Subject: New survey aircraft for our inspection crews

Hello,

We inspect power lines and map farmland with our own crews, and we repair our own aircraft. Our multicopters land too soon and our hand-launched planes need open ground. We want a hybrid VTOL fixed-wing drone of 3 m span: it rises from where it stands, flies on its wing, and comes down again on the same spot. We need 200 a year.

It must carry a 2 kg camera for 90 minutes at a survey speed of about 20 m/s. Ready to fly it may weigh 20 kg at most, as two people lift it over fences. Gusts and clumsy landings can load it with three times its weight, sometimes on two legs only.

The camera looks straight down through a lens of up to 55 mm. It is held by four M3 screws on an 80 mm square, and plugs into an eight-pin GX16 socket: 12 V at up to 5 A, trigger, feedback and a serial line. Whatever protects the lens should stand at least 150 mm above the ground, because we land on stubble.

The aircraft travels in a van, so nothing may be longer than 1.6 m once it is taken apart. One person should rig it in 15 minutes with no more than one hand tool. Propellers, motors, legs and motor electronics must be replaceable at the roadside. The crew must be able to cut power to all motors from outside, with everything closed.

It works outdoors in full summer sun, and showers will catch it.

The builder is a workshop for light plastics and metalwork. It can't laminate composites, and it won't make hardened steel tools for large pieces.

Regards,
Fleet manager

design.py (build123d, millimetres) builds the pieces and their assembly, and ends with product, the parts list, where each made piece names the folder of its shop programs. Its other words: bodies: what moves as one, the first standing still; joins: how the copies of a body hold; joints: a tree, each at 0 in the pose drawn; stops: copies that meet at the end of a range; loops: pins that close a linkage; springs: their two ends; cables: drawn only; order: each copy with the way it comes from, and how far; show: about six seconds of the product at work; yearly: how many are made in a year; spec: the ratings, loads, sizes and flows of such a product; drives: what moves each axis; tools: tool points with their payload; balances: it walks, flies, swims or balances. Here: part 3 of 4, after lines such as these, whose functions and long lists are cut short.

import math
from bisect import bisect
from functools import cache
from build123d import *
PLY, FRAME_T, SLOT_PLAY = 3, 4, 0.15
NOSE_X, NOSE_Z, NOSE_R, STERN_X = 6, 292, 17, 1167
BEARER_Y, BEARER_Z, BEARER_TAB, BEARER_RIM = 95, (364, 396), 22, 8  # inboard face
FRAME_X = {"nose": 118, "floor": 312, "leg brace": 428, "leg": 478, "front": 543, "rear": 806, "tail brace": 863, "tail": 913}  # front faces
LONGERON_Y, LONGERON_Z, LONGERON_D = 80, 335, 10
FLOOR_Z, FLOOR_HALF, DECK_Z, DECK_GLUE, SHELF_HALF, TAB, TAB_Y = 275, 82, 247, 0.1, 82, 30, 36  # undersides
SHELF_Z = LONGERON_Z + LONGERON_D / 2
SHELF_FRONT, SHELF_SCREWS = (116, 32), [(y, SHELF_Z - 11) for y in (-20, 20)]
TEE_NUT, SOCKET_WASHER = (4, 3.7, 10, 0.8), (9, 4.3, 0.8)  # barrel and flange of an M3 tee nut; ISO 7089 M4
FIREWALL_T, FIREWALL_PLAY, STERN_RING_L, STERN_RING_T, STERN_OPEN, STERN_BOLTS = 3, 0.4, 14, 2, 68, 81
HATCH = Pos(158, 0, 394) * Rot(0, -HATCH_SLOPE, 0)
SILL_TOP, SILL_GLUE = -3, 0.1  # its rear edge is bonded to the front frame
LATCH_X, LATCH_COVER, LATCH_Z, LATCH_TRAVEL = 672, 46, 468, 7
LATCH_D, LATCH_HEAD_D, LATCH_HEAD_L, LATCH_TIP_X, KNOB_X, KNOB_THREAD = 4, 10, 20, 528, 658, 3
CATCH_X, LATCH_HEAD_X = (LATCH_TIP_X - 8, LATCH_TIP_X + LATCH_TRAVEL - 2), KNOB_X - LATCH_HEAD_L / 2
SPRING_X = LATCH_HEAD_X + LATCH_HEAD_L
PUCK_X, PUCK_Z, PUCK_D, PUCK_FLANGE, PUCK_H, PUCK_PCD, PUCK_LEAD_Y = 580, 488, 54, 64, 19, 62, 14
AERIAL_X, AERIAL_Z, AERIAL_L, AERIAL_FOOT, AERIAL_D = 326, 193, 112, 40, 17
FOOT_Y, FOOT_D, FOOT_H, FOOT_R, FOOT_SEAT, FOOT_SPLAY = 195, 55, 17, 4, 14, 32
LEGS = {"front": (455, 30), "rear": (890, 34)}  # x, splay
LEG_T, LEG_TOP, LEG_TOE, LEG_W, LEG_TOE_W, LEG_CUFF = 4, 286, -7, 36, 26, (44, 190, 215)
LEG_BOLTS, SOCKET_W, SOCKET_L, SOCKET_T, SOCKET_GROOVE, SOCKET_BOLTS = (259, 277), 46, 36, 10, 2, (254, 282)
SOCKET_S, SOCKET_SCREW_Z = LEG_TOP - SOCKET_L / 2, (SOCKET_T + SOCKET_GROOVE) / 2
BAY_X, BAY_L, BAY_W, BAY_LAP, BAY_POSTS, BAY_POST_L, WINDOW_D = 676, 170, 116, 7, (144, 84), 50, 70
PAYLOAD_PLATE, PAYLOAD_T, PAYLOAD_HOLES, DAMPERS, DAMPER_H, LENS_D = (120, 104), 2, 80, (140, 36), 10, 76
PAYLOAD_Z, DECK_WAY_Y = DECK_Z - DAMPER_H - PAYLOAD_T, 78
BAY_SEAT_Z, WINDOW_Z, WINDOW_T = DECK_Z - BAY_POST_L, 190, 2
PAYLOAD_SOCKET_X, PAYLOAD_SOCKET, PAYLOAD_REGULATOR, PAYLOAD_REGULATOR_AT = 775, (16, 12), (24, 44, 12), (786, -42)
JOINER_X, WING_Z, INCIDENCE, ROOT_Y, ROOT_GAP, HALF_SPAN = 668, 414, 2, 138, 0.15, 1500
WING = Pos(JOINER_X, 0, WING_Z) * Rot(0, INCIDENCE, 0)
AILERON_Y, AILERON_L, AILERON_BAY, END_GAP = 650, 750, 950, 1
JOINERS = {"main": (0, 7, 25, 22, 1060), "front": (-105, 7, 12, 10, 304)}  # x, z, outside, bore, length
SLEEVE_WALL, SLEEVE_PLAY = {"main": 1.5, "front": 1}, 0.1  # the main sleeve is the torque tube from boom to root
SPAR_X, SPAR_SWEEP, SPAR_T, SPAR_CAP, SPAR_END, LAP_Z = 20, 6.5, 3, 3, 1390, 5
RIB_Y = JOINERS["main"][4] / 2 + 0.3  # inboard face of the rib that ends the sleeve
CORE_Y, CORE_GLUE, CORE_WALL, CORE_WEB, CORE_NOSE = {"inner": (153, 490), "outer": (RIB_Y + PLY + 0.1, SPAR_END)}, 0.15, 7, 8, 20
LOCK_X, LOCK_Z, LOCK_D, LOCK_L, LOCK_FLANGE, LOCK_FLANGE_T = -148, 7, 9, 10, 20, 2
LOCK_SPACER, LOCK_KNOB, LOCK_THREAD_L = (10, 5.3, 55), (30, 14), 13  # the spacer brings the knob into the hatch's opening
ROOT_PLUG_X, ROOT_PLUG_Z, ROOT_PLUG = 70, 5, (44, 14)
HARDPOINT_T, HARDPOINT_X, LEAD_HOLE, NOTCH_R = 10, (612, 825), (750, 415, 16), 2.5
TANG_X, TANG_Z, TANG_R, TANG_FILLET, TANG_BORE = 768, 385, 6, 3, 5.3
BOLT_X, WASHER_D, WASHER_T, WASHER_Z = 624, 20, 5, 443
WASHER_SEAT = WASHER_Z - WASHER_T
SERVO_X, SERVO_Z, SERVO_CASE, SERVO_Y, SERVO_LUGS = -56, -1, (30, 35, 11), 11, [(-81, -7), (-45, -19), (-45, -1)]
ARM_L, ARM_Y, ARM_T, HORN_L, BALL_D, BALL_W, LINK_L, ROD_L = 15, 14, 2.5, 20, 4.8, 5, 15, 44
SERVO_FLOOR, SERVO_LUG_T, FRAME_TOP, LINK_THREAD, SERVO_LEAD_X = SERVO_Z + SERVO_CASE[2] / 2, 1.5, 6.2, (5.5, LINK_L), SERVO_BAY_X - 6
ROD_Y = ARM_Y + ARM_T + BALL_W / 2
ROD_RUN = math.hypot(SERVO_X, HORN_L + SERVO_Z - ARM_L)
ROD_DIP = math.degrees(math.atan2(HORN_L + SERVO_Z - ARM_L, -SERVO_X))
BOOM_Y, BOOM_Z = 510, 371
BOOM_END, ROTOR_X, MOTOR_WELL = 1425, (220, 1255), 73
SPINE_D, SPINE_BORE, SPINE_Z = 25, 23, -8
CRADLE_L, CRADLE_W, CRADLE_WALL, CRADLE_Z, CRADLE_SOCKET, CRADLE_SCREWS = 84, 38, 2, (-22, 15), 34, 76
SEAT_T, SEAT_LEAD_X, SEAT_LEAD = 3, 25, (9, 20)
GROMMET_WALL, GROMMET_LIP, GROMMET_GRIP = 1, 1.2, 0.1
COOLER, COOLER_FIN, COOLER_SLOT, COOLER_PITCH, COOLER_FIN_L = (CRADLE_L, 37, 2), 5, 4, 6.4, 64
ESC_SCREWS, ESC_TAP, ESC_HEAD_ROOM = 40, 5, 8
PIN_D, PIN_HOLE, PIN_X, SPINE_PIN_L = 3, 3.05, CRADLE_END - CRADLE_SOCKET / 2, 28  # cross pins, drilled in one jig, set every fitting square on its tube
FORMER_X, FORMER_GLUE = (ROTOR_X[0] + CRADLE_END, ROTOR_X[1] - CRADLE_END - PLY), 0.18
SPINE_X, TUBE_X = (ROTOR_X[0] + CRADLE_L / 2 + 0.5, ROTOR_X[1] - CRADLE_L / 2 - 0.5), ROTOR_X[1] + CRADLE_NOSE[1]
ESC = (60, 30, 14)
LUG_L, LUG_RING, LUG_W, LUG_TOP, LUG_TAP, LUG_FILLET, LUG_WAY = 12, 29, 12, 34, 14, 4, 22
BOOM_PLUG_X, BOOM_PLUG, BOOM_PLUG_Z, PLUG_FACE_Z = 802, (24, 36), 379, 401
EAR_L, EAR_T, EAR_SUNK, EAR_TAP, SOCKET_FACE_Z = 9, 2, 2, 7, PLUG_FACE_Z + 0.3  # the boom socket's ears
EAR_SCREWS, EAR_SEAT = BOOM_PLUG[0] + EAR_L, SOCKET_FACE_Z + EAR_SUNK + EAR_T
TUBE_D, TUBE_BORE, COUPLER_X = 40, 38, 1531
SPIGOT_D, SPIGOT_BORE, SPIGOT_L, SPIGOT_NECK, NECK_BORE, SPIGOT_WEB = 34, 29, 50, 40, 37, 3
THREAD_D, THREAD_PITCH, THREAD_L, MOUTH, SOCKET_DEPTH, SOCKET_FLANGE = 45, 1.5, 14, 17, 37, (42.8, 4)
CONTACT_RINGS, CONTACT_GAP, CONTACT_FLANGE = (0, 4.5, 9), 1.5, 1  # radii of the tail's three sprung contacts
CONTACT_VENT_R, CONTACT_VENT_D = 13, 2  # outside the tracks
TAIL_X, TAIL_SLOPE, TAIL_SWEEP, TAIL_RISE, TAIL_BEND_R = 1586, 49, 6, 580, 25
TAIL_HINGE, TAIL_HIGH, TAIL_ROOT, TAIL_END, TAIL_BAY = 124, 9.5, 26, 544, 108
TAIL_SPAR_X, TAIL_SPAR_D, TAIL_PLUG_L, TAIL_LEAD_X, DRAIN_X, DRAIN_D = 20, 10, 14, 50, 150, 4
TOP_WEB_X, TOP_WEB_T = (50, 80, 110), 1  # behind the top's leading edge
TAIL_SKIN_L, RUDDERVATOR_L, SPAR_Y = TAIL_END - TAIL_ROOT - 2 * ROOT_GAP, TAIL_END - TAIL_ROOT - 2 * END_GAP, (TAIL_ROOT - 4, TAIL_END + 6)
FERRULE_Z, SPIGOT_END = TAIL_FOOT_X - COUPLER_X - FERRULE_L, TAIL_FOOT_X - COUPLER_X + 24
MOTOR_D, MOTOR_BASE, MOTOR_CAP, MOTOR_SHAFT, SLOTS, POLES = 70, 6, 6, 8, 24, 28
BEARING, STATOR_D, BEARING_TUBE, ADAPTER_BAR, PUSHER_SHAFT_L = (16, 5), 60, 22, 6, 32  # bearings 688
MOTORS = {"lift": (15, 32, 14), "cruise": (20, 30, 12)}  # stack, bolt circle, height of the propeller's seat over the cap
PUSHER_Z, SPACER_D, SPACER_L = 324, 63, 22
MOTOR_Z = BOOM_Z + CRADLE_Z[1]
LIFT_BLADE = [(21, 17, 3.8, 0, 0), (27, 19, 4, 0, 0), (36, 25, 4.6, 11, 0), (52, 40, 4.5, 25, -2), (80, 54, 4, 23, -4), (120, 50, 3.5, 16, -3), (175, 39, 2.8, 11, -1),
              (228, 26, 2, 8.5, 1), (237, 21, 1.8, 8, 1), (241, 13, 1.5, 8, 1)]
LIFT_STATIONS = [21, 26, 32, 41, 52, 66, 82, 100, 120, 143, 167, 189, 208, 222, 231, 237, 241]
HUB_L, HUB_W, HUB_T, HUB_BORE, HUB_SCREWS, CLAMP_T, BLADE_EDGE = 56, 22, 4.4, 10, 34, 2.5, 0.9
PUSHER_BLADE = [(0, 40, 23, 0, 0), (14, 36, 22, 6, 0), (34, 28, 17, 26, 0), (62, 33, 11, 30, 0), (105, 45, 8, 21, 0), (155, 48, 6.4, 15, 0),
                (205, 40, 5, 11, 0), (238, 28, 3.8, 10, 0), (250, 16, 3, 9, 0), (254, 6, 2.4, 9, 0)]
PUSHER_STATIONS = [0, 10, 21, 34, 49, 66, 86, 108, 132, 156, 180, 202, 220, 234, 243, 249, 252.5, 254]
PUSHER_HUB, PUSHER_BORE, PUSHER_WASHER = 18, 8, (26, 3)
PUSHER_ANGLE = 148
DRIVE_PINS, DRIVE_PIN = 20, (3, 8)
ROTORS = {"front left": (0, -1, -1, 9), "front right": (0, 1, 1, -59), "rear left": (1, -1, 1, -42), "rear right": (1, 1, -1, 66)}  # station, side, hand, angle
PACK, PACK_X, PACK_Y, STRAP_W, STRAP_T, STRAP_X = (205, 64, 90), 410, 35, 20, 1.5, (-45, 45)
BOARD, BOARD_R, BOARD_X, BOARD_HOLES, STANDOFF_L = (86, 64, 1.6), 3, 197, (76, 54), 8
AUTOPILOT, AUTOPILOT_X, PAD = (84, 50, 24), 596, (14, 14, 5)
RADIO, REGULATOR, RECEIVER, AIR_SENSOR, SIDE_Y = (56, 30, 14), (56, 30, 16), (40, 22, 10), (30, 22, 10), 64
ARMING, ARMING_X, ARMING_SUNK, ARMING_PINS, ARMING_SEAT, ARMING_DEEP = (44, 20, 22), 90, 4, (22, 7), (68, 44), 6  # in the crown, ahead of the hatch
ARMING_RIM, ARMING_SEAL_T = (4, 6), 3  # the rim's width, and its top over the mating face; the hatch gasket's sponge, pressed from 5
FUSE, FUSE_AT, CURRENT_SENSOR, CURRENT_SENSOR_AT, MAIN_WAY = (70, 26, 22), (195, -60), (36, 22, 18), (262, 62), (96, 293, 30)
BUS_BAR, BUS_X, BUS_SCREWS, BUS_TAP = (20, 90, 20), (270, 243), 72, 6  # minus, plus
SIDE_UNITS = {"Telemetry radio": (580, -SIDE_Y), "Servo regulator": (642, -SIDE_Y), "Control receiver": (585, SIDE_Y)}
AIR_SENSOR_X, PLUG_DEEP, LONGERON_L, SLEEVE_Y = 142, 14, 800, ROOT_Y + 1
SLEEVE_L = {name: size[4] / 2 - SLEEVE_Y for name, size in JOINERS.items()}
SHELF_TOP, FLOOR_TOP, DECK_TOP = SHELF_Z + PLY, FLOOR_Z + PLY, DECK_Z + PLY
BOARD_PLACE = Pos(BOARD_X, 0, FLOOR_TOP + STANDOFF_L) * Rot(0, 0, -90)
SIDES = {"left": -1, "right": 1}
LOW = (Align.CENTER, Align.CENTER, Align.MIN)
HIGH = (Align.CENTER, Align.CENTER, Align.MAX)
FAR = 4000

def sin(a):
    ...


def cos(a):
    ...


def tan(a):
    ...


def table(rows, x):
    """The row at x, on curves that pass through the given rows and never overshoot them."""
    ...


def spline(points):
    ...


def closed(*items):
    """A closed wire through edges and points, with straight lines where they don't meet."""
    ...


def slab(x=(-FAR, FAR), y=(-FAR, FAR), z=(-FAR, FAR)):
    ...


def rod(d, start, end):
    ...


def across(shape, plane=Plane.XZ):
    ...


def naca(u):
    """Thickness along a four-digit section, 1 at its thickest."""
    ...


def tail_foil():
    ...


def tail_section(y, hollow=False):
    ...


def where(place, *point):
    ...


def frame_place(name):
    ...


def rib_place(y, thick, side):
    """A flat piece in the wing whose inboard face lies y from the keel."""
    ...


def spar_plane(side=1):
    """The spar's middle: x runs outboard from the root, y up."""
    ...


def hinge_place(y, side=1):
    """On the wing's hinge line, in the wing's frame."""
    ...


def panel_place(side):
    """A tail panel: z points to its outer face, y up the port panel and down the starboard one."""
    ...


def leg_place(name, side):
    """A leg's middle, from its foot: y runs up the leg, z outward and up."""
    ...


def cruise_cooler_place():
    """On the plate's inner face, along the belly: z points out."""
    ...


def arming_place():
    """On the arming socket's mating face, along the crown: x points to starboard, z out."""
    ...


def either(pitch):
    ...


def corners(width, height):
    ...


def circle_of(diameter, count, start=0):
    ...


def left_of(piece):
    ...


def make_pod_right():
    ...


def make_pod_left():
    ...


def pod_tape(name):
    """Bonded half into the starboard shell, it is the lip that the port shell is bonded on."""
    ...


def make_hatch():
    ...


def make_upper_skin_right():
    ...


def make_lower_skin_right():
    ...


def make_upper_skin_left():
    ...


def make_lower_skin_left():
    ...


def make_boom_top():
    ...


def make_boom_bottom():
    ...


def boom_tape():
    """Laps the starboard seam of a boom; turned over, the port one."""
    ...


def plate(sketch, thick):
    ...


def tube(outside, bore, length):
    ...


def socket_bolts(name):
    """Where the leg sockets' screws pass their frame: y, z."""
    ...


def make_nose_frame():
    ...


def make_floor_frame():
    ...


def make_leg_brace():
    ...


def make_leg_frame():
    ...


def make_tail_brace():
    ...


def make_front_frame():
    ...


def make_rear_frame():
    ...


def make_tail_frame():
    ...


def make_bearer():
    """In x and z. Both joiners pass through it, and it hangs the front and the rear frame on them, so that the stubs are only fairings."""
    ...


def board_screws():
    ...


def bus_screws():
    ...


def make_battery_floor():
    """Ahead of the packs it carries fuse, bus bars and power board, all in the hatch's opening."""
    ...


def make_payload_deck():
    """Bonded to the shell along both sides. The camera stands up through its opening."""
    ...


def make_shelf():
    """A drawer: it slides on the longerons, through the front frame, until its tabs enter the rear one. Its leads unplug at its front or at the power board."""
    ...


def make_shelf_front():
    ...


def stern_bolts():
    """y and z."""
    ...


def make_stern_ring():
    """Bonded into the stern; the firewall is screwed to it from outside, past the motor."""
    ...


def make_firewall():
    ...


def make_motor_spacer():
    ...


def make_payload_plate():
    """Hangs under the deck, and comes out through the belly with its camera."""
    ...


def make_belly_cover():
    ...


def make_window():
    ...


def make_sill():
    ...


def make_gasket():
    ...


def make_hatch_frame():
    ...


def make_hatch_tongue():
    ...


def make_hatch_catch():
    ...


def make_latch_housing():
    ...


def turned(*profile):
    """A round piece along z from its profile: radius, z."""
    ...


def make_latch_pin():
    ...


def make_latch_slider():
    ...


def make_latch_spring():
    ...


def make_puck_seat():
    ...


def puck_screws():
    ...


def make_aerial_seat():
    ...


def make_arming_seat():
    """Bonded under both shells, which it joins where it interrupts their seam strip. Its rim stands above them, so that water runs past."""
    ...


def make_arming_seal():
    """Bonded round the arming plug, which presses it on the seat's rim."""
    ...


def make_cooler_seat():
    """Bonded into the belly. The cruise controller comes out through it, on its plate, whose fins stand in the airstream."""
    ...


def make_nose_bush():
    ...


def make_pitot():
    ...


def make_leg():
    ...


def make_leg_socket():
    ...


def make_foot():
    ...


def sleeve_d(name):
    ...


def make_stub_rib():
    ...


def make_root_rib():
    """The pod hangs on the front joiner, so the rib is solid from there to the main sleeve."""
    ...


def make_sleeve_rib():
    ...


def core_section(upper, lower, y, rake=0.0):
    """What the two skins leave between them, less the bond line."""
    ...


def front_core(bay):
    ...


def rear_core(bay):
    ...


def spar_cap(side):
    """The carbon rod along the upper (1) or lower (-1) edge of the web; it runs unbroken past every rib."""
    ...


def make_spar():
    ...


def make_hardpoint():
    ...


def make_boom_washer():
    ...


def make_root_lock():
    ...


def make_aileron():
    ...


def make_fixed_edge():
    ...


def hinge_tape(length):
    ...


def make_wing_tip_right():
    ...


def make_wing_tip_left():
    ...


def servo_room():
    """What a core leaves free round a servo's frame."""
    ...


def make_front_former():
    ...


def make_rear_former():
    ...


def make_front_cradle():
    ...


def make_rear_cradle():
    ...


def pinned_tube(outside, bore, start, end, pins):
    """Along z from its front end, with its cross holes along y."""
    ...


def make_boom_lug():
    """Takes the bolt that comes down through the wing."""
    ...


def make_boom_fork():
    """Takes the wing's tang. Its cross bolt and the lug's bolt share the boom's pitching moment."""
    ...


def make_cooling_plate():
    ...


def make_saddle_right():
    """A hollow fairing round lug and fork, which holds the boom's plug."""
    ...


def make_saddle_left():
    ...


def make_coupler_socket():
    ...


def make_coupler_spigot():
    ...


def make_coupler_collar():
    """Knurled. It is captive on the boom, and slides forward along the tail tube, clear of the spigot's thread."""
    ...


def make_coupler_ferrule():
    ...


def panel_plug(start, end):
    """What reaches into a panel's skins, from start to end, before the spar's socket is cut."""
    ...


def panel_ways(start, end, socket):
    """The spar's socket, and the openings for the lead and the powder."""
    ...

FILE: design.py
def tail_core():
    """About the middle of the port panel; turned over, it fits the starboard one. It ties both skins and the servo's frame to the spar."""
    half, bay = (TAIL_END - TAIL_ROOT) / 2 - TAIL_PLUG_L - CORE_GLUE, TAIL_BAY - (TAIL_ROOT + TAIL_END) / 2
    with BuildPart() as part:
        extrude(Face(core_section(tail_foil(), tail_foil(), -half)), 2 * half, dir=(0, 1, 0))
        add(rod(TAIL_SPAR_D + 2 * CORE_GLUE, (TAIL_SPAR_X, -FAR, 0), (TAIL_SPAR_X, FAR, 0)), mode=Mode.SUBTRACT)
        add(rod(10, (TAIL_HINGE + SERVO_LEAD_X, -FAR, 0), (TAIL_HINGE + SERVO_LEAD_X, bay, 0)), mode=Mode.SUBTRACT)
        extrude(Pos(TAIL_HINGE, bay) * servo_room(), 20, both=True, mode=Mode.SUBTRACT)
    return part.part


def make_tail_top():
    """About the middle of the panels' roots. Its webs run round both knees and keep the skins apart; each cell is open at both ends for the powder."""
    home = Pos(-TAIL_X, 0, -BOOM_Z) * panel_place(-1)
    bend = TAIL_BEND_R * tan(TAIL_SLOPE / 2)
    top = Pos(-TAIL_RISE * tan(TAIL_SWEEP), TAIL_RISE * cos(TAIL_SLOPE) - BOOM_Y + bend, TAIL_RISE * sin(TAIL_SLOPE))
    knee = Axis(top.position - Vector(0, 0, TAIL_BEND_R), (1, 0, 0))
    halves = []
    for hollow in (False, True):
        flat = top * tail_section(0, hollow)
        rise = Solid.make_loft([home * tail_section(TAIL_END, hollow), flat.rotate(knee, TAIL_SLOPE)], ruled=True)
        if hollow:
            rise = rise & home * slab(y=(TAIL_END + 2, FAR))
        halves.append([rise, Solid.revolve(Face(flat), TAIL_SLOPE, knee), Solid.extrude(Face(flat), (0, -top.position.Y + hollow, 0))])
    webs = [Pos(top.position.X + x, 0, 0) * slab(x=(-TOP_WEB_T / 2, TOP_WEB_T / 2)) for x in TOP_WEB_X]
    with BuildPart() as part:
        add(halves[0])
        add(home * panel_plug(TAIL_END - TAIL_PLUG_L, TAIL_END + 1))
        add(halves[1][0].fuse(*halves[1][1:]) - webs, mode=Mode.SUBTRACT)
        add(home * rod(TAIL_SPAR_D + 3, (TAIL_SPAR_X, TAIL_END, 0), (TAIL_SPAR_X, SPAR_Y[1] + 2, 0)))
        for room in panel_ways(TAIL_END + 4, TAIL_END - TAIL_PLUG_L - 1, SPAR_Y[1]):
            add(home * room, mode=Mode.SUBTRACT)
        mirror(about=Plane.XZ)
    return part.part


# ---------------------------------------------------------------- propellers

def blade_section(rows, r, edge, roundness=0.0):
    """A section at radius r along x, leading toward +y and lifting toward +z. roundness 1 makes it an ellipse."""
    chord, thick, angle, lead = table(rows, r)
    sides = []
    for side in (1, -1):
        points = []
        for k in range(11):
            u = (1 - cos(18 * k)) / 2
            wing = side * ((thick - edge * 0.3) / 2 * (naca(u) - u * naca(1)) + edge / 2 * u) + 0.12 * chord * u * (1 - u) * min(angle / 6, 1)
            across_chord, up = chord * (0.5 - u), wing * (1 - roundness) + roundness * side * (thick / 2 * sin(18 * k) + edge / 2 * u ** 4)
            points.append(Vector(r, lead + across_chord * cos(angle) - up * sin(angle), across_chord * sin(angle) + up * cos(angle)))
        sides.append(points)
    return closed(spline(sides[0][::-1] + sides[1][1:]))


def both_blades(blade):
    return [blade, blade.rotate(Axis.Z, 180)]


@cache
def propeller_ccw():
    """19 x 8.5 inches: 44 N at 5050 rpm and 1.1 N m; 88 N at 7170 rpm and 2.2 N m, so that four lift twice the take-off weight."""
    with BuildPart() as part:
        with BuildSketch():
            SlotOverall(HUB_L, HUB_W)
            Circle(HUB_BORE / 2, mode=Mode.SUBTRACT)
            with Locations((-HUB_SCREWS / 2, 0), (HUB_SCREWS / 2, 0)):
                Circle(2.1, mode=Mode.SUBTRACT)
        extrude(amount=HUB_T / 2, both=True)
        add(both_blades(Solid.make_loft([blade_section(LIFT_BLADE, r, BLADE_EDGE) for r in LIFT_STATIONS])))
    return part.part


def propeller_cw():
    return left_of(propeller_ccw())


def make_clamp_plate():
    with BuildSketch() as sketch:
        Rectangle(HUB_SCREWS, HUB_W - 10)
        with Locations((-HUB_SCREWS / 2, 0), (HUB_SCREWS / 2, 0)):
            Circle(HUB_W / 2 - 1)
        fillet([v for v in vertices() if abs(v.Y) > 1], 5)
        with Locations((-HUB_SCREWS / 2, 0), (HUB_SCREWS / 2, 0)):
            Circle(2.25, mode=Mode.SUBTRACT)
    return plate(sketch.sketch, CLAMP_T)


@cache
def pusher_blade():
    roundness = lambda r: max(1 - r / PUSHER_BLADE[3][0], 0) ** 0.7
    return Solid.make_loft([blade_section(PUSHER_BLADE, r, 1.4, roundness(r)) for r in PUSHER_STATIONS])


def pusher_propeller():
    """20 x 10 inches. It turns anticlockwise seen from its nut, which its drag therefore tightens."""
    with BuildPart() as part:
        add(both_blades(across(pusher_blade())))
        Box(FAR, FAR, PUSHER_HUB, mode=Mode.INTERSECT)
        Hole(PUSHER_BORE / 2 + 0.1)
        with Locations(either(DRIVE_PINS)):
            Hole(DRIVE_PIN[0] / 2 + 0.05)
    return part.part


def make_pusher_washer():
    (d, t), bore = PUSHER_WASHER, PUSHER_BORE / 2 + 0.1
    return turned((bore, 0), (d / 2, 0), (d / 2, t - 1), (d / 2 - 1, t), (bore, t))


# ---------------------------------------------------------------- standard parts and bought units

KEY = {2: 1.5, 3: 2.5, 4: 3, 5: 4, 6: 4}
CAP_HEAD = {2: 3.8, 3: 5.5, 4: 7, 5: 8.5}
BUTTON_HEAD = {3: (5.7, 1.65), 4: (7.6, 2.2), 5: (9.5, 2.75)}
PAN_HEAD = {2.2: (4.2, 1.8)}
NUT = {2: (4, 1.6, 0), 3: (5.5, 2.4, 1.6), 4: (7, 3.2, 1.8), 8: (13, 6.8, 2.4)}  # across flats, height, height of the nylon insert


def hexagon(flats, low, high):
    return Solid.extrude(Face(Wire.make_polygon([(x, y, low) for x, y in circle_of(flats / cos(30), 6)])), (0, 0, high - low))


def screw(d, length, head, key, top, deep):
    with BuildPart() as part:
        add(turned((0, -length), (0.38 * d, -length), (d / 2, -length + 0.12 * d), *head, (0, top)))
        add(hexagon(key, top - deep, top + 1), mode=Mode.SUBTRACT)
    return part.part


def cap_screw(d, length):
    r = CAP_HEAD[d] / 2
    return screw(d, length, [(d / 2, 0), (r, 0), (r, 0.9 * d), (r - 0.1 * d, d)], KEY[d], d, 0.55 * d)


def button_screw(d, length):
    r, high = BUTTON_HEAD[d][0] / 2, BUTTON_HEAD[d][1]
    return screw(d, length, [(d / 2, 0), (r, 0), (r, 0.2 * high), (0.82 * r, 0.65 * high), (0.5 * r, high)], KEY[d] * 0.8, high, 0.6 * high)


def countersunk_screw(d, length):
    return screw(d, length, [(d / 2, -0.62 * d), (1.12 * d, 0)], KEY[d], 0, 0.5 * d)


def tapping_screw(d, length):
    r, high = PAN_HEAD[d][0] / 2, PAN_HEAD[d][1]
    with BuildPart() as part:
        add(turned((0, -length), (0.1 * d, -length), (d / 2, -length + 0.8 * d), (d / 2, 0), (r, 0), (r, 0.6 * high), (0.66 * r, high), (0, high)))
        with Locations((0, 0, high)), PolarLocations(0, 2, 0, 180):
            Box(d, 0.25 * d, high, mode=Mode.SUBTRACT)
    return part.part


def nut(d):
    flats, high, collar = NUT[d]
    with BuildPart() as part:
        add(hexagon(flats, 0, high))
        Cylinder(0.45 * flats, high + collar, align=LOW)
        Hole(d / 2)
    return part.part


def standoff(length):
    with BuildPart() as part:
        add(hexagon(5.5, 0, length))
        Hole(1.5)
    return part.part

def insert(d, length):
    return turned((d / 2, 0), (d / 2 + 0.5, 0), (d / 2 + 0.5, -length), (d / 2, -length))


def thumb_screw():
    (d, high), length = LOCK_KNOB, LOCK_SPACER[2] + LOCK_THREAD_L
    with BuildPart() as part:
        add(turned((0, -length), (2, -length), (2.5, 0.6 - length), (2.5, 0), (6, 0), (6, 3), (d / 2, 5), (d / 2, high - 1), (d / 2 - 1, high), (0, high)))
        with PolarLocations(d / 2 + 2, 6):
            Cylinder(5, high, align=LOW, mode=Mode.SUBTRACT)
    return part.part


def dowel(length):
    with BuildPart() as part:
        Cylinder(PIN_D / 2, length, align=LOW)
        chamfer(part.edges().filter_by(GeomType.CIRCLE), 0.3)
    return part.part


def grommet(length, width, plate):
    """For a slot along y in a plate that lies on z = 0; its lip is underneath."""
    with BuildPart() as part:
        for grow, height in ((GROMMET_GRIP, plate - 0.2), (GROMMET_LIP, -GROMMET_LIP)):
            with BuildSketch():
                for room, mode in ((grow, Mode.ADD), (-GROMMET_WALL, Mode.SUBTRACT)):
                    if length > width:
                        SlotOverall(length + 2 * room, width + 2 * room, rotation=90, mode=mode)
                    else:
                        Circle(width / 2 + room, mode=mode)
            extrude(amount=height)
    return part.part


def tee_nut():
    """Its flange stands on z = 0; its prongs are left out."""
    barrel, deep, flange, thick = TEE_NUT
    return turned((1.5, -deep), (barrel / 2, -deep), (barrel / 2, 0), (flange / 2, 0), (flange / 2, thick), (1.5, thick))


def o_ring(bore, cord):
    with BuildPart() as part:
        Torus((bore + cord) / 2, cord / 2)
    return part.part


def damper():
    return turned((0, -10), (2, -10), (2, 0), (5, 0), (5, DAMPER_H), (2, DAMPER_H), (2, DAMPER_H + 10), (0, DAMPER_H + 10))


def block(size, radius=2):
    with BuildPart() as part:
        Box(*size, align=LOW)
        fillet(part.edges().filter_by(Axis.Z), radius)
    return part.part


def tapped_block(size, places, deep):
    """A unit with M3 threads in its underside."""
    with BuildPart() as part:
        add(block(size))
        with Locations(places):
            Cylinder(1.5, deep, align=LOW, mode=Mode.SUBTRACT)
    return part.part


def make_gel_pad():
    return plate(RectangleRounded(*PAD[:2], 2), PAD[2])


def motor_height(kind):
    return MOTOR_BASE + MOTORS[kind][0] + 3 + MOTOR_CAP


def motor_base(kind):
    with BuildPart() as part:
        Cylinder(MOTOR_D / 2 - 0.5, MOTOR_BASE - 0.8, align=LOW)
        Cylinder(BEARING_TUBE / 2, motor_height(kind) - MOTOR_CAP - 1, align=LOW)
        Hole(BEARING[0] / 2 - 1.5)
        Cylinder(BEARING[0] / 2, bearing_places(kind)[0] + BEARING[1], align=LOW, mode=Mode.SUBTRACT)
        with Locations((0, 0, bearing_places(kind)[1])):
            Cylinder(BEARING[0] / 2, 10, align=LOW, mode=Mode.SUBTRACT)
        with Locations(circle_of(MOTORS[kind][1], 4, 45)):
            Hole(2)
    return part.part


def bearing_places(kind):
    return 2, motor_height(kind) - MOTOR_CAP - 1 - BEARING[1]


def motor_stator(kind):
    stack = MOTORS[kind][0]
    with BuildPart() as part:
        with BuildSketch(Plane.XY.offset(MOTOR_BASE + 2)):
            Circle(STATOR_D / 2 - 10)
            Circle(BEARING_TUBE / 2, mode=Mode.SUBTRACT)
            with PolarLocations(STATOR_D / 2 - 6, SLOTS):
                Rectangle(11.6, 4.6)
        extrude(amount=stack - 1)
    return part.part


def motor_bell(kind):
    with BuildPart() as part:
        with BuildSketch(Plane.XY.offset(MOTOR_BASE)):
            Circle(MOTOR_D / 2)
            Circle(MOTOR_D / 2 - 2.2, mode=Mode.SUBTRACT)
            with PolarLocations(STATOR_D / 2 + 1.9, POLES):
                Rectangle(3, 5.4)
        extrude(amount=motor_height(kind) - MOTOR_CAP - MOTOR_BASE)
    return part.part


def motor_cap(kind):
    top, r, shaft = motor_height(kind), MOTOR_D / 2, MOTOR_SHAFT / 2
    with BuildPart() as part:
        add(turned((0, 0.8), (shaft + 1.2, 0.8), (shaft + 1.2, 1.95), (shaft, 1.95), (shaft, top - MOTOR_CAP - 0.95), (shaft + 1.2, top - MOTOR_CAP - 0.95),
                   (shaft + 1.2, top - MOTOR_CAP), (r, top - MOTOR_CAP), (r - 1.5, top - MOTOR_CAP + 2), (r - 18, top), (0, top)))
        with BuildSketch(Plane.XY.offset(top + 1)):
            with PolarLocations(r - 12, 5):
                Trapezoid(13, 15, 75, rotation=90)
            fillet(vertices(), 2)
        extrude(amount=-MOTOR_CAP - 1, mode=Mode.SUBTRACT)
    return part.part


def lift_adapter():
    seat = MOTORS["lift"][2]
    with BuildPart() as part:
        with BuildSketch(Plane.XY.offset(seat)):
            SlotOverall(HUB_SCREWS + 14, HUB_W - 4)
            with Locations((-HUB_SCREWS / 2, 0), (HUB_SCREWS / 2, 0)):
                Circle(2, mode=Mode.SUBTRACT)
        extrude(amount=-ADAPTER_BAR)
        Cylinder(11, seat - 2, align=LOW)
        Cylinder(HUB_BORE / 2 - 0.05, seat + 3, align=LOW)
    return part.part


def cruise_adapter():
    seat, r = MOTORS["cruise"][2], PUSHER_BORE / 2
    with BuildPart() as part:
        add(turned((0, 0), (19, 0), (19, 3), (13, 5), (13, seat - 4), (16, seat - 4), (16, seat), (r, seat), (r, seat + PUSHER_SHAFT_L), (0, seat + PUSHER_SHAFT_L)))
        with Locations([(x, y, seat) for x, y in either(DRIVE_PINS)]):
            Cylinder(DRIVE_PIN[0] / 2, DRIVE_PIN[1], align=LOW)
    return part.part


def servo_case():
    with BuildPart() as part:
        with Locations((SERVO_X + 8, SERVO_Y, SERVO_Z)):
            Box(*SERVO_CASE, align=(Align.MAX, Align.MAX, Align.CENTER))
        with Locations([(x, y, SERVO_Z) for x, y in SERVO_LUGS]):
            Box(6.4, 6, SERVO_LUG_T, align=LOW)
            Cylinder(1.2, 10, mode=Mode.SUBTRACT)
        add(rod(5.06, (SERVO_X, SERVO_Y - 6, SERVO_Z), (SERVO_X, SERVO_Y, SERVO_Z)), mode=Mode.SUBTRACT)
    return part.part


def servo_output():
    """The 25-tooth spline of 5 with its arm."""
    with BuildPart() as part:
        with BuildSketch(Plane.XZ.offset(-ARM_Y)):
            with Locations((SERVO_X, SERVO_Z - ARM_L / 2)):
                SlotCenterToCenter(ARM_L, 6, rotation=90)
            with Locations((SERVO_X, SERVO_Z)):
                Circle(4)
            with Locations((SERVO_X, SERVO_Z - ARM_L)):
                Circle(1.05, mode=Mode.SUBTRACT)
        extrude(amount=-ARM_T)
        add(rod(5, (SERVO_X, SERVO_Y - 5.95, SERVO_Z), (SERVO_X, ARM_Y, SERVO_Z)))
    return part.part


def ball_link():
    with BuildPart() as part:
        Cylinder(3.6, 3)
        add(rod(4.2, (4.5, 0, 0), (LINK_L, 0, 0)))
        add(rod(2.8, (2, 0, 0), (5, 0, 0)))
        Sphere(BALL_D / 2 + 0.03, mode=Mode.SUBTRACT)
        add(rod(2, (LINK_THREAD[0], 0, 0), (LINK_L, 0, 0)), mode=Mode.SUBTRACT)
    return part.part


def link_ball():
    with BuildPart() as part:
        Sphere(BALL_D / 2)
        Cylinder(1.6, BALL_W)
        Hole(1.03)
    return part.part


def contacts(long):
    """Two power contacts, and two rows of five for the servos' supply and the signals: x, y, diameter."""
    return [(-long / 2 + 5, 0, 4), (long / 2 - 5, 0, 4)] + [(x, y, 1) for x in (-5, -2.5, 0, 2.5, 5) for y in (-1.5, 1.5)]


def connector(size, deep, male, flange_at=None):
    """Its mating face lies on z = 0, its body under it."""
    with BuildPart() as part:
        Box(*size, deep, align=HIGH)
        if flange_at:
            with Locations((0, 0, -flange_at)):
                Box(size[0] + 8, size[1] + 5, 2, align=HIGH)
        for x, y, d in contacts(size[0]):
            with Locations((x, y, 0)):
                if male:
                    Cylinder(d / 2, 7, align=LOW)
                else:
                    Cylinder(d / 2 + 0.04, 8, align=HIGH, mode=Mode.SUBTRACT)
    return part.part


def boom_socket():
    with BuildPart() as part:
        add(connector(BOOM_PLUG[::-1], PLUG_DEEP, False))
        with Locations([(0, y, -EAR_SUNK) for y, _ in either(EAR_SCREWS)]):
            Box(HARDPOINT_T, EAR_L, EAR_T, align=HIGH)
            Cylinder(1.8, 3 * EAR_T, mode=Mode.SUBTRACT)
    return part.part


def tail_socket():
    """Three concentric tracks on z = 0, which mate at any angle. Its flange seats on the coupler socket's front end. The air ahead of the spigot leaves by its vent into the boom."""
    r, seat = SPIGOT_D / 2 - 0.05, SOCKET_DEPTH + MOUTH - SPIGOT_L - CONTACT_FLANGE - CONTACT_GAP
    with BuildPart() as part:
        add(turned((0, 0), (r, 0), (r, -seat), (r + 1.6, -seat), (r + 1.6, -seat - 2), (10, -seat - 2), (10, -seat - 6), (0, -seat - 6)))
        with Locations((-CONTACT_VENT_R, 0)):
            Hole(CONTACT_VENT_D / 2)
    return part.part


def tail_plug():
    """Its flange stands on the spigot's tip, z = 0, and carries a sprung pin for each track."""
    r = SPIGOT_BORE / 2 - 0.05
    with BuildPart() as part:
        add(turned((0, CONTACT_FLANGE), (r + 1.5, CONTACT_FLANGE), (r + 1.5, 0), (r, 0), (r, -9), (0, -9)))
        with Locations([(x, 0, CONTACT_FLANGE) for x in CONTACT_RINGS]):
            Cylinder(1, CONTACT_GAP, align=LOW)
    return part.part


def payload_socket():
    """Its flange bears on z = 0; it opens downward."""
    r, long = PAYLOAD_SOCKET[0] / 2, PAYLOAD_SOCKET[1]
    return turned((0, long), (r, long), (r, 0), (r + 1.5, 0), (r + 1.5, -2), (r, -2), (r, -7), (r - 1.5, -7), (r - 1.5, 0), (0, 0))


def panel_nut():
    with BuildPart() as part:
        add(hexagon(PAYLOAD_SOCKET[0] + 3, 0, 3))
        Hole(PAYLOAD_SOCKET[0] / 2)
    return part.part


def arming_half(male):
    """Its mating face lies on z = 0. The pins are slit and sprung."""
    (wide, high, long), (pitch, d) = ARMING, ARMING_PINS
    with BuildPart() as part:
        add(Pos(0, 0, -long) * block(ARMING))
        if male:
            with Locations((0, 0, -long)):
                Box(wide - 12, 6, 10, align=HIGH)
            with Locations(either(pitch)):
                Cylinder(d / 2, 14, align=LOW)
        else:
            with Locations((0, 0, -ARMING_DEEP)):
                Box(wide + 10, high + 8, 2, align=HIGH)
            with Locations(either(pitch)):
                Cylinder(d / 2, 15, align=HIGH, mode=Mode.SUBTRACT)
    return part.part


def puck():
    r = PUCK_D / 2
    with BuildPart() as part:
        with BuildSketch():
            Circle(PUCK_FLANGE / 2)
            with Locations(puck_screws()):
                Circle(4.5)
                Circle(1.7, mode=Mode.SUBTRACT)
        extrude(amount=3)
        add(turned((0, 0), (r + 0.8, 0), (r + 0.8, 3), (r, PUCK_H - 2), (r - 2, PUCK_H), (r - 4, PUCK_H), (r - 4, PUCK_H - 0.6), (6, PUCK_H), (6, PUCK_H - 1), (0, PUCK_H - 1)))
    return part.part


def aerial():
    r = AERIAL_D / 2
    return turned((0, 0), (AERIAL_FOOT / 2, 0), (AERIAL_FOOT / 2, 22), (r + 5, 44), (r + 2, 70), (r, AERIAL_L - 22), (r - 2, AERIAL_L - 4), (r - 5, AERIAL_L), (0, AERIAL_L))


def strap():
    wide, high = PACK[1], PACK[2] + PLY
    with BuildPart() as part:
        with BuildSketch(Plane.YZ):
            with Locations((0, high / 2)):
                RectangleRounded(wide + 2 * STRAP_T, high + 2 * STRAP_T, STRAP_T)
                Rectangle(wide, high, mode=Mode.SUBTRACT)
        extrude(amount=STRAP_W / 2, both=True)
    return part.part


def make_power_board():
    with BuildPart() as part:
        with BuildSketch():
            RectangleRounded(*BOARD[:2], BOARD_R)
            with Locations(corners(*BOARD_HOLES)):
                Circle(1.6, mode=Mode.SUBTRACT)
        extrude(amount=BOARD[2])
    return part.part


# ---------------------------------------------------------------- places

BOTH = list(SIDES.values())
FLIP = Rot(180, 0, 0)
ALONG_X = Rot(0, 90, 0)


def facing(origin, z, x=(1, 0, 0)):
    return Plane(origin, x_dir=x, z_dir=z).location


def boom_place(side):
    return Pos(0, side * BOOM_Y, BOOM_Z)


def spanwise(x, y, z, side):
    """In the wing, with z pointing outboard."""
    return WING * facing((x, side * y, z), (0, side, 0))


STATIONS = [boom_place(side) * Pos(ROTOR_X[station], 0, 0) for station, side, _, _ in ROTORS.values()]
MOTOR_PLACES = [at * Pos(0, 0, MOTOR_Z - BOOM_Z) * Rot(0, 0, 0 if rotor[0] else 180) for at, rotor in zip(STATIONS, ROTORS.values())]
BELL_PLACES = [at * Pos(0, 0, MOTOR_Z - BOOM_Z) * Rot(0, 0, rotor[3]) for at, rotor in zip(STATIONS, ROTORS.values())]
HUB_Z = motor_height("lift") + MOTORS["lift"][2]
HUB_PLACES = [at * Pos(0, 0, HUB_Z + HUB_T / 2) for at in BELL_PLACES]
SPACER_PLACE = facing((STERN_X, 0, PUSHER_Z), (1, 0, 0), (0, 0, -1))
CRUISE_PLACE = SPACER_PLACE * Pos(0, 0, SPACER_L)
PUSHER_SEAT = motor_height("cruise") + MOTORS["cruise"][2]
COOLER_PLACES = [at * Pos(0, 0, CRADLE_Z[0]) * FLIP for at in STATIONS] + [cruise_cooler_place()]
COUPLER_PLACES = [boom_place(side) * Pos(COUPLER_X, 0, 0) * ALONG_X for side in BOTH]
LEG_PLACES = [leg_place(name, side) for name in LEGS for side in BOTH]
SOCKET_SCREW_PLACES = [facing((x + s * (SOCKET_W / 2 + FRAME_T), y, z), (s, 0, 0), (0, 1, 0)) for name, (x, _) in LEGS.items() for s in BOTH for y, z in socket_bolts(name)]
PUSHER_RUN = (0, cos(PUSHER_ANGLE), sin(PUSHER_ANGLE))
ARMING_PLACE = arming_place()
SPINE_PINS = [ROTOR_X[0] + PIN_X, BOLT_X, TANG_X, ROTOR_X[1] - PIN_X]
MATED = MOUTH - SPIGOT_L - CONTACT_FLANGE - CONTACT_GAP
SPAR_PLACES = [WING * spar_plane(side).offset(-SPAR_T / 2).location for side in BOTH]
BAYS = [WING * hinge_place(AILERON_BAY, side) for side in BOTH] + [panel_place(side) * Pos(TAIL_HINGE, -side * TAIL_BAY, 0) for side in BOTH]
BAY_KINDS = ["wing", "wing", "tail", "tail"]
PANEL_MIDDLES = [panel_place(side) * Pos(0, -side * (TAIL_ROOT + TAIL_END) / 2, 0) for side in BOTH]
AILERON_PLACES = [WING * hinge_place(AILERON_Y, side) * Pos(0, side * AILERON_L / 2, 0) for side in BOTH]
RUDDERVATOR_PLACES = [at * Pos(TAIL_HINGE, 0, 0) for at in PANEL_MIDDLES]
ARM_EYE, HORN_EYE = (SERVO_X, ROD_Y, SERVO_Z - ARM_L), (0, ROD_Y, -HORN_L)
ROD_PLACE = Pos(*ARM_EYE) * Rot(0, ROD_DIP, 0)
LINK_PLACES = [bay * ROD_PLACE * end * Rot(-90, 0, 0) for bay in BAYS for end in (Pos(0, 0, 0), Pos(ROD_RUN, 0, 0) * Rot(0, 180, 0))]
EYES = [bay * Pos(*eye) * Rot(-90, 0, 0) for bay in BAYS for eye in (ARM_EYE, HORN_EYE)]


def sleeve(name, length):
    return tube(sleeve_d(name), JOINERS[name][2] + SLEEVE_PLAY, length)


if __name__ == "__main__":
    lift, cruise = ({n: f(kind) for n, f in (("base", motor_base), ("stator", motor_stator), ("bell", motor_bell), ("cap", motor_cap))} for kind in MOTORS)
    bearing = tube(BEARING[0], MOTOR_SHAFT + 0.04, BEARING[1])

    def copies(piece, places):
        return [place * piece for place in places]

    assembly = Compound(children=[
        make_pod_left(),  # Pod left-1
        make_pod_right(),  # Pod right-1
        pod_tape("nose crown"),  # Nose crown seam strip-1
        pod_tape("aft crown"),  # Aft crown seam strip-1
        pod_tape("nose keel"),  # Nose keel seam strip-1
        pod_tape("front keel"),  # Front keel seam strip-1
        pod_tape("middle keel"),  # Middle keel seam strip-1
        pod_tape("rear keel"),  # Rear keel seam strip-1
        pod_tape("stern keel"),  # Stern keel seam strip-1
        frame_place("nose") * make_nose_frame(),  # Nose frame-1
        frame_place("floor") * make_floor_frame(),  # Floor frame-1
        frame_place("leg brace") * make_leg_brace(),  # Leg brace-1
        frame_place("leg") * make_leg_frame(),  # Leg frame-1
        frame_place("front") * make_front_frame(),  # Front frame-1
        frame_place("rear") * make_rear_frame(),  # Rear frame-1
        frame_place("tail brace") * make_tail_brace(),  # Tail brace-1
        frame_place("tail") * make_tail_frame(),  # Tail frame-1
        *copies(make_bearer(), [Plane.XZ.offset(y).location for y in (BEARER_Y, -BEARER_Y - FRAME_T)]),  # Wing bearer
        *copies(tube(LONGERON_D, LONGERON_D - 2, LONGERON_L), [Pos(FRAME_X["nose"] - 0.5, s * LONGERON_Y, LONGERON_Z) * ALONG_X for s in BOTH]),  # Longeron
        Pos(0, 0, FLOOR_Z) * make_battery_floor(),  # Battery floor-1
        Pos(0, 0, DECK_Z) * make_payload_deck(),  # Payload deck-1
        Pos(0, 0, SHELF_Z) * make_shelf(),  # Avionics shelf-1
        Pos(-FRAME_T, 0, 0) * frame_place("front") * make_shelf_front(),  # Shelf front-1
        *copies(button_screw(3, 8), [facing((FRAME_X["front"] - FRAME_T, y, z), (-1, 0, 0), (0, 1, 0)) for y, z in SHELF_SCREWS]),  # Shelf screw, thread lock
        *copies(tee_nut(), [Pos(FRAME_X["front"] + FRAME_T, y, z) * ALONG_X for y, z in SHELF_SCREWS]),  # Tee nut
        make_stern_ring(),  # Stern ring-1
        *copies(insert(3, 6), [Pos(STERN_X - FIREWALL_T, y, z) * ALONG_X for y, z in stern_bolts()]),  # Stern insert
        Plane.YZ.offset(STERN_X - FIREWALL_T).location * make_firewall(),  # Firewall-1
        *copies(button_screw(3, 8), [Pos(STERN_X, y, z) * ALONG_X for y, z in stern_bolts()]),  # Firewall screw, thread lock
        *copies(make_stub_rib(), [rib_place(ROOT_Y + ROOT_GAP - FRAME_T, FRAME_T, s) for s in BOTH]),  # Stub rib
        spanwise(JOINERS["main"][0], -ROOT_Y, JOINERS["main"][1], 1) * sleeve("main", 2 * ROOT_Y),  # Pod sleeve-1
        spanwise(JOINERS["main"][0], -JOINERS["main"][4] / 2, JOINERS["main"][1], 1) * tube(*JOINERS["main"][2:]),  # Main joiner-1
        spanwise(JOINERS["front"][0], -JOINERS["front"][4] / 2, JOINERS["front"][1], 1) * tube(*JOINERS["front"][2:]),  # Front joiner-1
        *copies(connector(ROOT_PLUG, PLUG_DEEP, False, FRAME_T - 0.2), [spanwise(ROOT_PLUG_X, ROOT_Y + ROOT_GAP - 0.2, ROOT_PLUG_Z, s) for s in BOTH]),  # Root socket
        *copies(tube(*LOCK_SPACER), [spanwise(LOCK_X, ROOT_Y + ROOT_GAP - FRAME_T, LOCK_Z, s) * FLIP for s in BOTH]),  # Root spacer
        *copies(thumb_screw(), [spanwise(LOCK_X, ROOT_Y + ROOT_GAP - FRAME_T - LOCK_SPACER[2], LOCK_Z, s) * FLIP for s in BOTH]),  # Root thumb screw
        Pos(0, 0, NOSE_Z) * ALONG_X * make_nose_bush(),  # Nose bush-1
        Pos(0, 0, NOSE_Z) * ALONG_X * make_pitot(),  # Pitot-1

        HATCH * make_hatch(),  # Hatch-1
        HATCH * make_hatch_frame(),  # Hatch frame-1
        HATCH * make_hatch_tongue(),  # Hatch tongue-1
        make_hatch_catch(),  # Hatch catch-1
        HATCH * Pos(0, 0, SILL_TOP - PLY) * make_sill(),  # Hatch sill-1
        HATCH * Pos(0, 0, SILL_TOP) * make_gasket(),  # Hatch gasket-1
        make_latch_housing(),  # Latch housing-1
        Pos(LATCH_TIP_X, 0, LATCH_Z) * ALONG_X * make_latch_pin(),  # Latch pin-1
        Pos(LATCH_HEAD_X, 0, LATCH_Z) * ALONG_X * make_latch_slider(),  # Latch slider-1
        Pos(SPRING_X, 0, LATCH_Z) * ALONG_X * make_latch_spring(),  # Latch spring-1
        Pos(KNOB_X, 0, LATCH_Z + LATCH_D / 2 + 12) * cap_screw(KNOB_THREAD, 12),  # Latch knob, thread lock-1

        *copies(make_leg(), [at * Pos(0, 0, -LEG_T / 2) for at in LEG_PLACES[:2]]),  # Front leg
        *copies(make_leg(), [at * Pos(0, 0, -LEG_T / 2) for at in LEG_PLACES[2:]]),  # Rear leg
        *copies(make_leg_socket(), [at * Pos(0, SOCKET_S, LEG_T / 2 - SOCKET_GROOVE) for at in LEG_PLACES]),  # Leg socket
        *copies(button_screw(5, 12), [at * Pos(0, s, -LEG_T / 2) * FLIP for at in LEG_PLACES for s in LEG_BOLTS]),  # Leg screw, thread lock
        *copies(tube(*SOCKET_WASHER), SOCKET_SCREW_PLACES),  # Socket washer
        *copies(cap_screw(4, 12), [at * Pos(0, 0, SOCKET_WASHER[2]) for at in SOCKET_SCREW_PLACES]),  # Socket screw, thread lock
        *copies(make_foot(), [Pos(x, s * FOOT_Y, 0) * Rot(0, 0, 90 + 90 * s) for x, _ in LEGS.values() for s in BOTH]),  # Foot

        *copies(damper(), [Pos(BAY_X + x, y, DECK_Z - DAMPER_H) for x, y in corners(*DAMPERS)]),  # Payload damper
        Pos(BAY_X, 0, PAYLOAD_Z) * make_payload_plate(),  # Payload plate-1
        *copies(nut(4), [Pos(BAY_X + x, y, 0) * at for at in (Pos(0, 0, DECK_TOP), Pos(0, 0, PAYLOAD_Z) * FLIP) for x, y in corners(*DAMPERS)]),  # Damper nut
        *copies(standoff(BAY_POST_L), [Pos(BAY_X + x, y, BAY_SEAT_Z) for x, y in corners(*BAY_POSTS)]),  # Belly post
        *copies(button_screw(3, 8), [Pos(BAY_X + x, y, 0) * at for at in (Pos(0, 0, DECK_TOP), Pos(0, 0, BAY_SEAT_Z - PLY) * FLIP) for x, y in corners(*BAY_POSTS)]),  # Belly screw, thread lock
        make_belly_cover(),  # Belly cover-1
        Pos(BAY_X, 0, WINDOW_Z) * make_window(),  # Camera window-1
        Pos(PAYLOAD_SOCKET_X, 0, DECK_Z) * payload_socket(),  # Payload socket-1
        Pos(PAYLOAD_SOCKET_X, 0, DECK_TOP) * panel_nut(),  # Payload socket nut, thread lock-1
        Pos(*PAYLOAD_REGULATOR_AT, DECK_TOP) * block(PAYLOAD_REGULATOR),  # Payload regulator-1

        *copies(block(PACK, 4), [Pos(PACK_X, s * PACK_Y, FLOOR_TOP) for s in BOTH]),  # Battery
        *copies(strap(), [Pos(PACK_X + x, s * PACK_Y, FLOOR_Z) for s in BOTH for x in STRAP_X]),  # Battery strap
        Pos(*FUSE_AT, FLOOR_TOP) * block(FUSE, 4),  # Main fuse-1
        Pos(*CURRENT_SENSOR_AT, FLOOR_TOP) * block(CURRENT_SENSOR),  # Current sensor-1
        *copies(tapped_block(BUS_BAR, [(0, y) for y, _ in either(BUS_SCREWS)], BUS_TAP), [Pos(x, 0, FLOOR_TOP) for x in BUS_X]),  # Bus bar
        *copies(button_screw(3, 8), [Pos(x, y, FLOOR_Z) * FLIP for x, y in bus_screws()]),  # Bus bar screw, thread lock
        ARMING_PLACE * make_arming_seat(),  # Arming seat-1
        ARMING_PLACE * arming_half(False),  # Arming socket-1
        ARMING_PLACE * FLIP * arming_half(True),  # Arming plug-1
        ARMING_PLACE * Pos(0, 0, ARMING_RIM[1]) * make_arming_seal(),  # Arming seal-1
        BOARD_PLACE * make_power_board(),  # Power board-1
        *copies(standoff(STANDOFF_L), [Pos(x, y, FLOOR_TOP) for x, y in board_screws()]),  # Board standoff
        *copies(button_screw(3, 6), [Pos(x, y, 0) * at for at in (Pos(0, 0, FLOOR_Z) * FLIP, Pos(0, 0, BOARD_PLACE.position.Z + BOARD[2])) for x, y in board_screws()]),  # Board screw, thread lock
        *copies(make_gel_pad(), [Pos(AUTOPILOT_X + x, y, SHELF_TOP) for x, y in corners(AUTOPILOT[0] - 20, AUTOPILOT[1] - 20)]),  # Autopilot damper
        Pos(AUTOPILOT_X, 0, SHELF_TOP + PAD[2]) * block(AUTOPILOT, 6),  # Autopilot-1
        Pos(*SIDE_UNITS["Telemetry radio"], SHELF_TOP) * block(RADIO),  # Telemetry radio-1
        Pos(*SIDE_UNITS["Servo regulator"], SHELF_TOP) * block(REGULATOR),  # Servo regulator-1
        Pos(*SIDE_UNITS["Control receiver"], SHELF_TOP) * block(RECEIVER),  # Control receiver-1
        Pos(AIR_SENSOR_X, 0, FLOOR_TOP) * block(AIR_SENSOR),  # Airspeed sensor-1
        make_puck_seat(),  # Antenna seat-1
        *copies(insert(3, 4), [Pos(PUCK_X + x, y, PUCK_Z) for x, y in puck_screws()]),  # Antenna insert
        Pos(PUCK_X, 0, PUCK_Z) * puck(),  # GNSS antenna-1
        *copies(button_screw(3, 6), [Pos(PUCK_X + x, y, PUCK_Z + 3) for x, y in puck_screws()]),  # Antenna screw, nylon patch
        make_aerial_seat(),  # Aerial seat-1
        Pos(AERIAL_X, 0, AERIAL_Z) * FLIP * aerial(),  # Telemetry aerial-1

        SPACER_PLACE * make_motor_spacer(),  # Cruise motor spacer-1
        *copies(cap_screw(4, 30), [SPACER_PLACE * Pos(x, y, -FIREWALL_T) * FLIP for x, y in circle_of(MOTORS["cruise"][1], 4, 45)]),  # Cruise motor screw, thread lock
        CRUISE_PLACE * cruise["base"],  # Cruise motor base-1
        CRUISE_PLACE * cruise["stator"],  # Cruise motor stator-1
        *copies(bearing, [CRUISE_PLACE * Pos(0, 0, z) for z in bearing_places("cruise")]),  # Cruise motor bearing
        CRUISE_PLACE * cruise["bell"],  # Cruise motor bell-1
        CRUISE_PLACE * cruise["cap"],  # Cruise motor cap-1
        facing(where(CRUISE_PLACE, 0, 0, motor_height("cruise")), (1, 0, 0), PUSHER_RUN) * cruise_adapter(),  # Cruise motor adapter-1
        facing(where(CRUISE_PLACE, 0, 0, PUSHER_SEAT + PUSHER_HUB / 2), (-1, 0, 0), PUSHER_RUN) * pusher_propeller(),  # Pusher propeller-1
        CRUISE_PLACE * Pos(0, 0, PUSHER_SEAT + PUSHER_HUB) * make_pusher_washer(),  # Pusher washer-1
        CRUISE_PLACE * Pos(0, 0, PUSHER_SEAT + PUSHER_HUB + PUSHER_WASHER[1]) * nut(8),  # Pusher nut-1
        COOLER_PLACES[4] * make_cooler_seat(),  # Cooler seat-1
        *copies(insert(3, 6), [COOLER_PLACES[4] * Pos(*at) for at in either(CRADLE_SCREWS)]),  # Cooler insert

        WING * make_upper_skin_left(),  # Upper wing skin left-1
        WING * make_upper_skin_right(),  # Upper wing skin right-1
        WING * make_lower_skin_left(),  # Lower wing skin left-1
        WING * make_lower_skin_right(),  # Lower wing skin right-1
        WING * make_wing_tip_left(),  # Wing tip left-1
        WING * make_wing_tip_right(),  # Wing tip right-1
        *copies(make_root_rib(), [rib_place(ROOT_Y + ROOT_GAP, FRAME_T, s) for s in BOTH]),  # Root rib
        *copies(make_sleeve_rib(), [rib_place(RIB_Y, PLY, s) for s in BOTH]),  # Sleeve rib
        WING * left_of(front_core("inner")),  # Inner front core left-1
        WING * front_core("inner"),  # Inner front core right-1
        WING * left_of(rear_core("inner")),  # Inner rear core left-1
        WING * rear_core("inner"),  # Inner rear core right-1
        WING * left_of(front_core("outer")),  # Outer front core left-1
        WING * front_core("outer"),  # Outer front core right-1
        WING * left_of(rear_core("outer")),  # Outer rear core left-1
        WING * rear_core("outer"),  # Outer rear core right-1
        *copies(make_spar(), SPAR_PLACES),  # Wing spar
        *copies(spar_cap(1), SPAR_PLACES),  # Upper spar cap
        *copies(spar_cap(-1), SPAR_PLACES),  # Lower spar cap
        *copies(make_hardpoint(), [Plane.XZ.offset(-s * BOOM_Y - HARDPOINT_T / 2).location for s in BOTH]),  # Boom hardpoint
        *copies(grommet(LEAD_HOLE[2], LEAD_HOLE[2], HARDPOINT_T), [facing((LEAD_HOLE[0], s * (BOOM_Y - HARDPOINT_T / 2), LEAD_HOLE[1]), (0, s, 0)) for s in BOTH]),  # Hardpoint grommet
        *copies(sleeve("main", SLEEVE_L["main"]), [spanwise(JOINERS["main"][0], SLEEVE_Y, JOINERS["main"][1], s) for s in BOTH]),  # Main sleeve
        *copies(sleeve("front", SLEEVE_L["front"]), [spanwise(JOINERS["front"][0], SLEEVE_Y, JOINERS["front"][1], s) for s in BOTH]),  # Front sleeve
        *copies(make_root_lock(), [spanwise(LOCK_X, ROOT_Y + ROOT_GAP + 0.2, LOCK_Z, s) for s in BOTH]),  # Root lock
        *copies(connector(ROOT_PLUG, PLUG_DEEP, True, FRAME_T - 0.2), [spanwise(ROOT_PLUG_X, ROOT_Y + ROOT_GAP + 0.2, ROOT_PLUG_Z, s) * FLIP for s in BOTH]),  # Root plug
        *copies(boom_socket(), [facing((BOOM_PLUG_X, s * BOOM_Y, SOCKET_FACE_Z), (0, 0, -1), (0, 1, 0)) for s in BOTH]),  # Boom socket

        *copies(button_screw(3, 8), [Pos(BOOM_PLUG_X + x, s * BOOM_Y, EAR_SEAT - EAR_T) * FLIP for s in BOTH for x, _ in either(EAR_SCREWS)]),  # Boom socket screw, thread lock
        *copies(make_fixed_edge(), [WING * hinge_place(ROOT_Y + 2 * ROOT_GAP, s) * Rot(90 - 90 * s, 0, 0) for s in BOTH]),  # Fixed trailing edge
        *copies(make_aileron(), AILERON_PLACES),  # Aileron
        *copies(hinge_tape(AILERON_L - 10), AILERON_PLACES),  # Aileron hinge strip
        *copies(make_boom_washer(), [Pos(BOLT_X, s * BOOM_Y, WASHER_SEAT) for s in BOTH]),  # Boom washer
        *copies(countersunk_screw(6, 50), [Pos(BOLT_X, s * BOOM_Y, WASHER_Z - 0.02) for s in BOTH]),  # Boom bolt, nylon patch

        *copies(make_boom_top(), map(boom_place, BOTH)),  # Boom top
        *copies(make_boom_bottom(), map(boom_place, BOTH)),  # Boom bottom
        *copies(boom_tape(), [boom_place(s) * at for s in BOTH for at in (Pos(0, 0, 0), FLIP)]),  # Boom seam strip
        *copies(pinned_tube(SPINE_D, SPINE_BORE, *SPINE_X, SPINE_PINS), [boom_place(s) * Pos(SPINE_X[0], 0, SPINE_Z) * ALONG_X for s in BOTH]),  # Boom spine
        *copies(make_boom_lug(), [boom_place(s) * Plane.YZ.offset(BOLT_X - LUG_L / 2).location for s in BOTH]),  # Boom lug
        *copies(make_boom_fork(), [boom_place(s) * Plane.YZ.offset(TANG_X - LUG_L / 2).location for s in BOTH]),  # Boom fork
        *copies(dowel(SPINE_PIN_L), [boom_place(s) * facing((x, -SPINE_PIN_L / 2, SPINE_Z), (0, 1, 0)) for s in BOTH for x in SPINE_PINS]),  # Spine pin
        *copies(dowel(TUBE_D), [boom_place(s) * facing((ROTOR_X[1] + PIN_X, -TUBE_D / 2, 0), (0, 1, 0)) for s in BOTH]),  # Tail tube pin
        *copies(make_front_former(), [boom_place(s) * Plane.YZ.offset(FORMER_X[0]).location for s in BOTH]),  # Front boom former
        *copies(make_rear_former(), [boom_place(s) * Plane.YZ.offset(FORMER_X[1]).location for s in BOTH]),  # Rear boom former
        *copies(make_front_cradle(), STATIONS[:2]),  # Front motor cradle
        *copies(make_rear_cradle(), STATIONS[2:]),  # Rear motor cradle
        boom_place(-1) * make_saddle_left(),  # Boom saddle left-1
        boom_place(1) * make_saddle_right(),  # Boom saddle right-1
        *copies(cap_screw(5, 30), [facing((TANG_X, s * BOOM_Y + LUG_RING / 2, TANG_Z), (0, 1, 0)) for s in BOTH]),  # Fork bolt, nylon patch
        *copies(connector(BOOM_PLUG[::-1], PLUG_FACE_Z - BOOM_PLUG_Z, True), [facing((BOOM_PLUG_X, s * BOOM_Y, PLUG_FACE_Z), (0, 0, 1), (0, 1, 0)) for s in BOTH]),  # Boom plug
        *copies(grommet(*SEAT_LEAD[::-1], SEAT_T), [at * Pos(SEAT_LEAD_X, 0, -SEAT_T) for at in (*MOTOR_PLACES, SPACER_PLACE)]),  # Motor lead grommet
        *copies(make_cooling_plate(), COOLER_PLACES),  # Cooling plate
        *copies(tapped_block(ESC, either(ESC_SCREWS), ESC_TAP), [at * FLIP for at in COOLER_PLACES]),  # Motor controller
        *copies(button_screw(3, 6), [at * Pos(x, y, COOLER[2]) for at in COOLER_PLACES for x, y in either(ESC_SCREWS)]),  # Controller screw, thread lock
        *copies(button_screw(3, 8), [at * Pos(x, y, COOLER[2]) for at in COOLER_PLACES for x, y in either(CRADLE_SCREWS)]),  # Cooler screw, thread lock
        *copies(cap_screw(4, 8), [at * Pos(x, y, -SEAT_T) * FLIP for at in MOTOR_PLACES for x, y in circle_of(MOTORS["lift"][1], 4, 45)]),  # Lift motor screw, thread lock
        *copies(lift["base"], MOTOR_PLACES),  # Lift motor base
        *copies(lift["stator"], MOTOR_PLACES),  # Lift motor stator
        *copies(bearing, [at * Pos(0, 0, z) for at in MOTOR_PLACES for z in bearing_places("lift")]),  # Lift motor bearing
        *copies(lift["bell"], BELL_PLACES),  # Lift motor bell
        *copies(lift["cap"], BELL_PLACES),  # Lift motor cap
        *copies(lift_adapter(), [at * Pos(0, 0, motor_height("lift")) for at in BELL_PLACES]),  # Lift motor adapter
        *copies(propeller_cw(), HUB_PLACES[::3]),  # Lift propeller CW
        *copies(propeller_ccw(), HUB_PLACES[1:3]),  # Lift propeller CCW
        *copies(make_clamp_plate(), [at * Pos(0, 0, HUB_T / 2) for at in HUB_PLACES]),  # Hub clamp plate
        *copies(button_screw(4, 12), [at * Pos(s * HUB_SCREWS / 2, 0, HUB_T / 2 + CLAMP_T) for at in HUB_PLACES for s in BOTH]),  # Hub screw, thread lock

        *copies(pinned_tube(TUBE_D, TUBE_BORE, TUBE_X, COUPLER_X, [ROTOR_X[1] + PIN_X]), [boom_place(s) * Pos(TUBE_X, 0, 0) * ALONG_X for s in BOTH]),  # Tail tube
        *copies(make_coupler_socket(), COUPLER_PLACES),  # Coupler socket
        *copies(make_coupler_spigot(), COUPLER_PLACES),  # Coupler spigot
        *copies(make_coupler_collar(), COUPLER_PLACES),  # Coupler collar
        *copies(make_coupler_ferrule(), [at * Pos(0, 0, FERRULE_Z) for at in COUPLER_PLACES]),  # Coupler ferrule
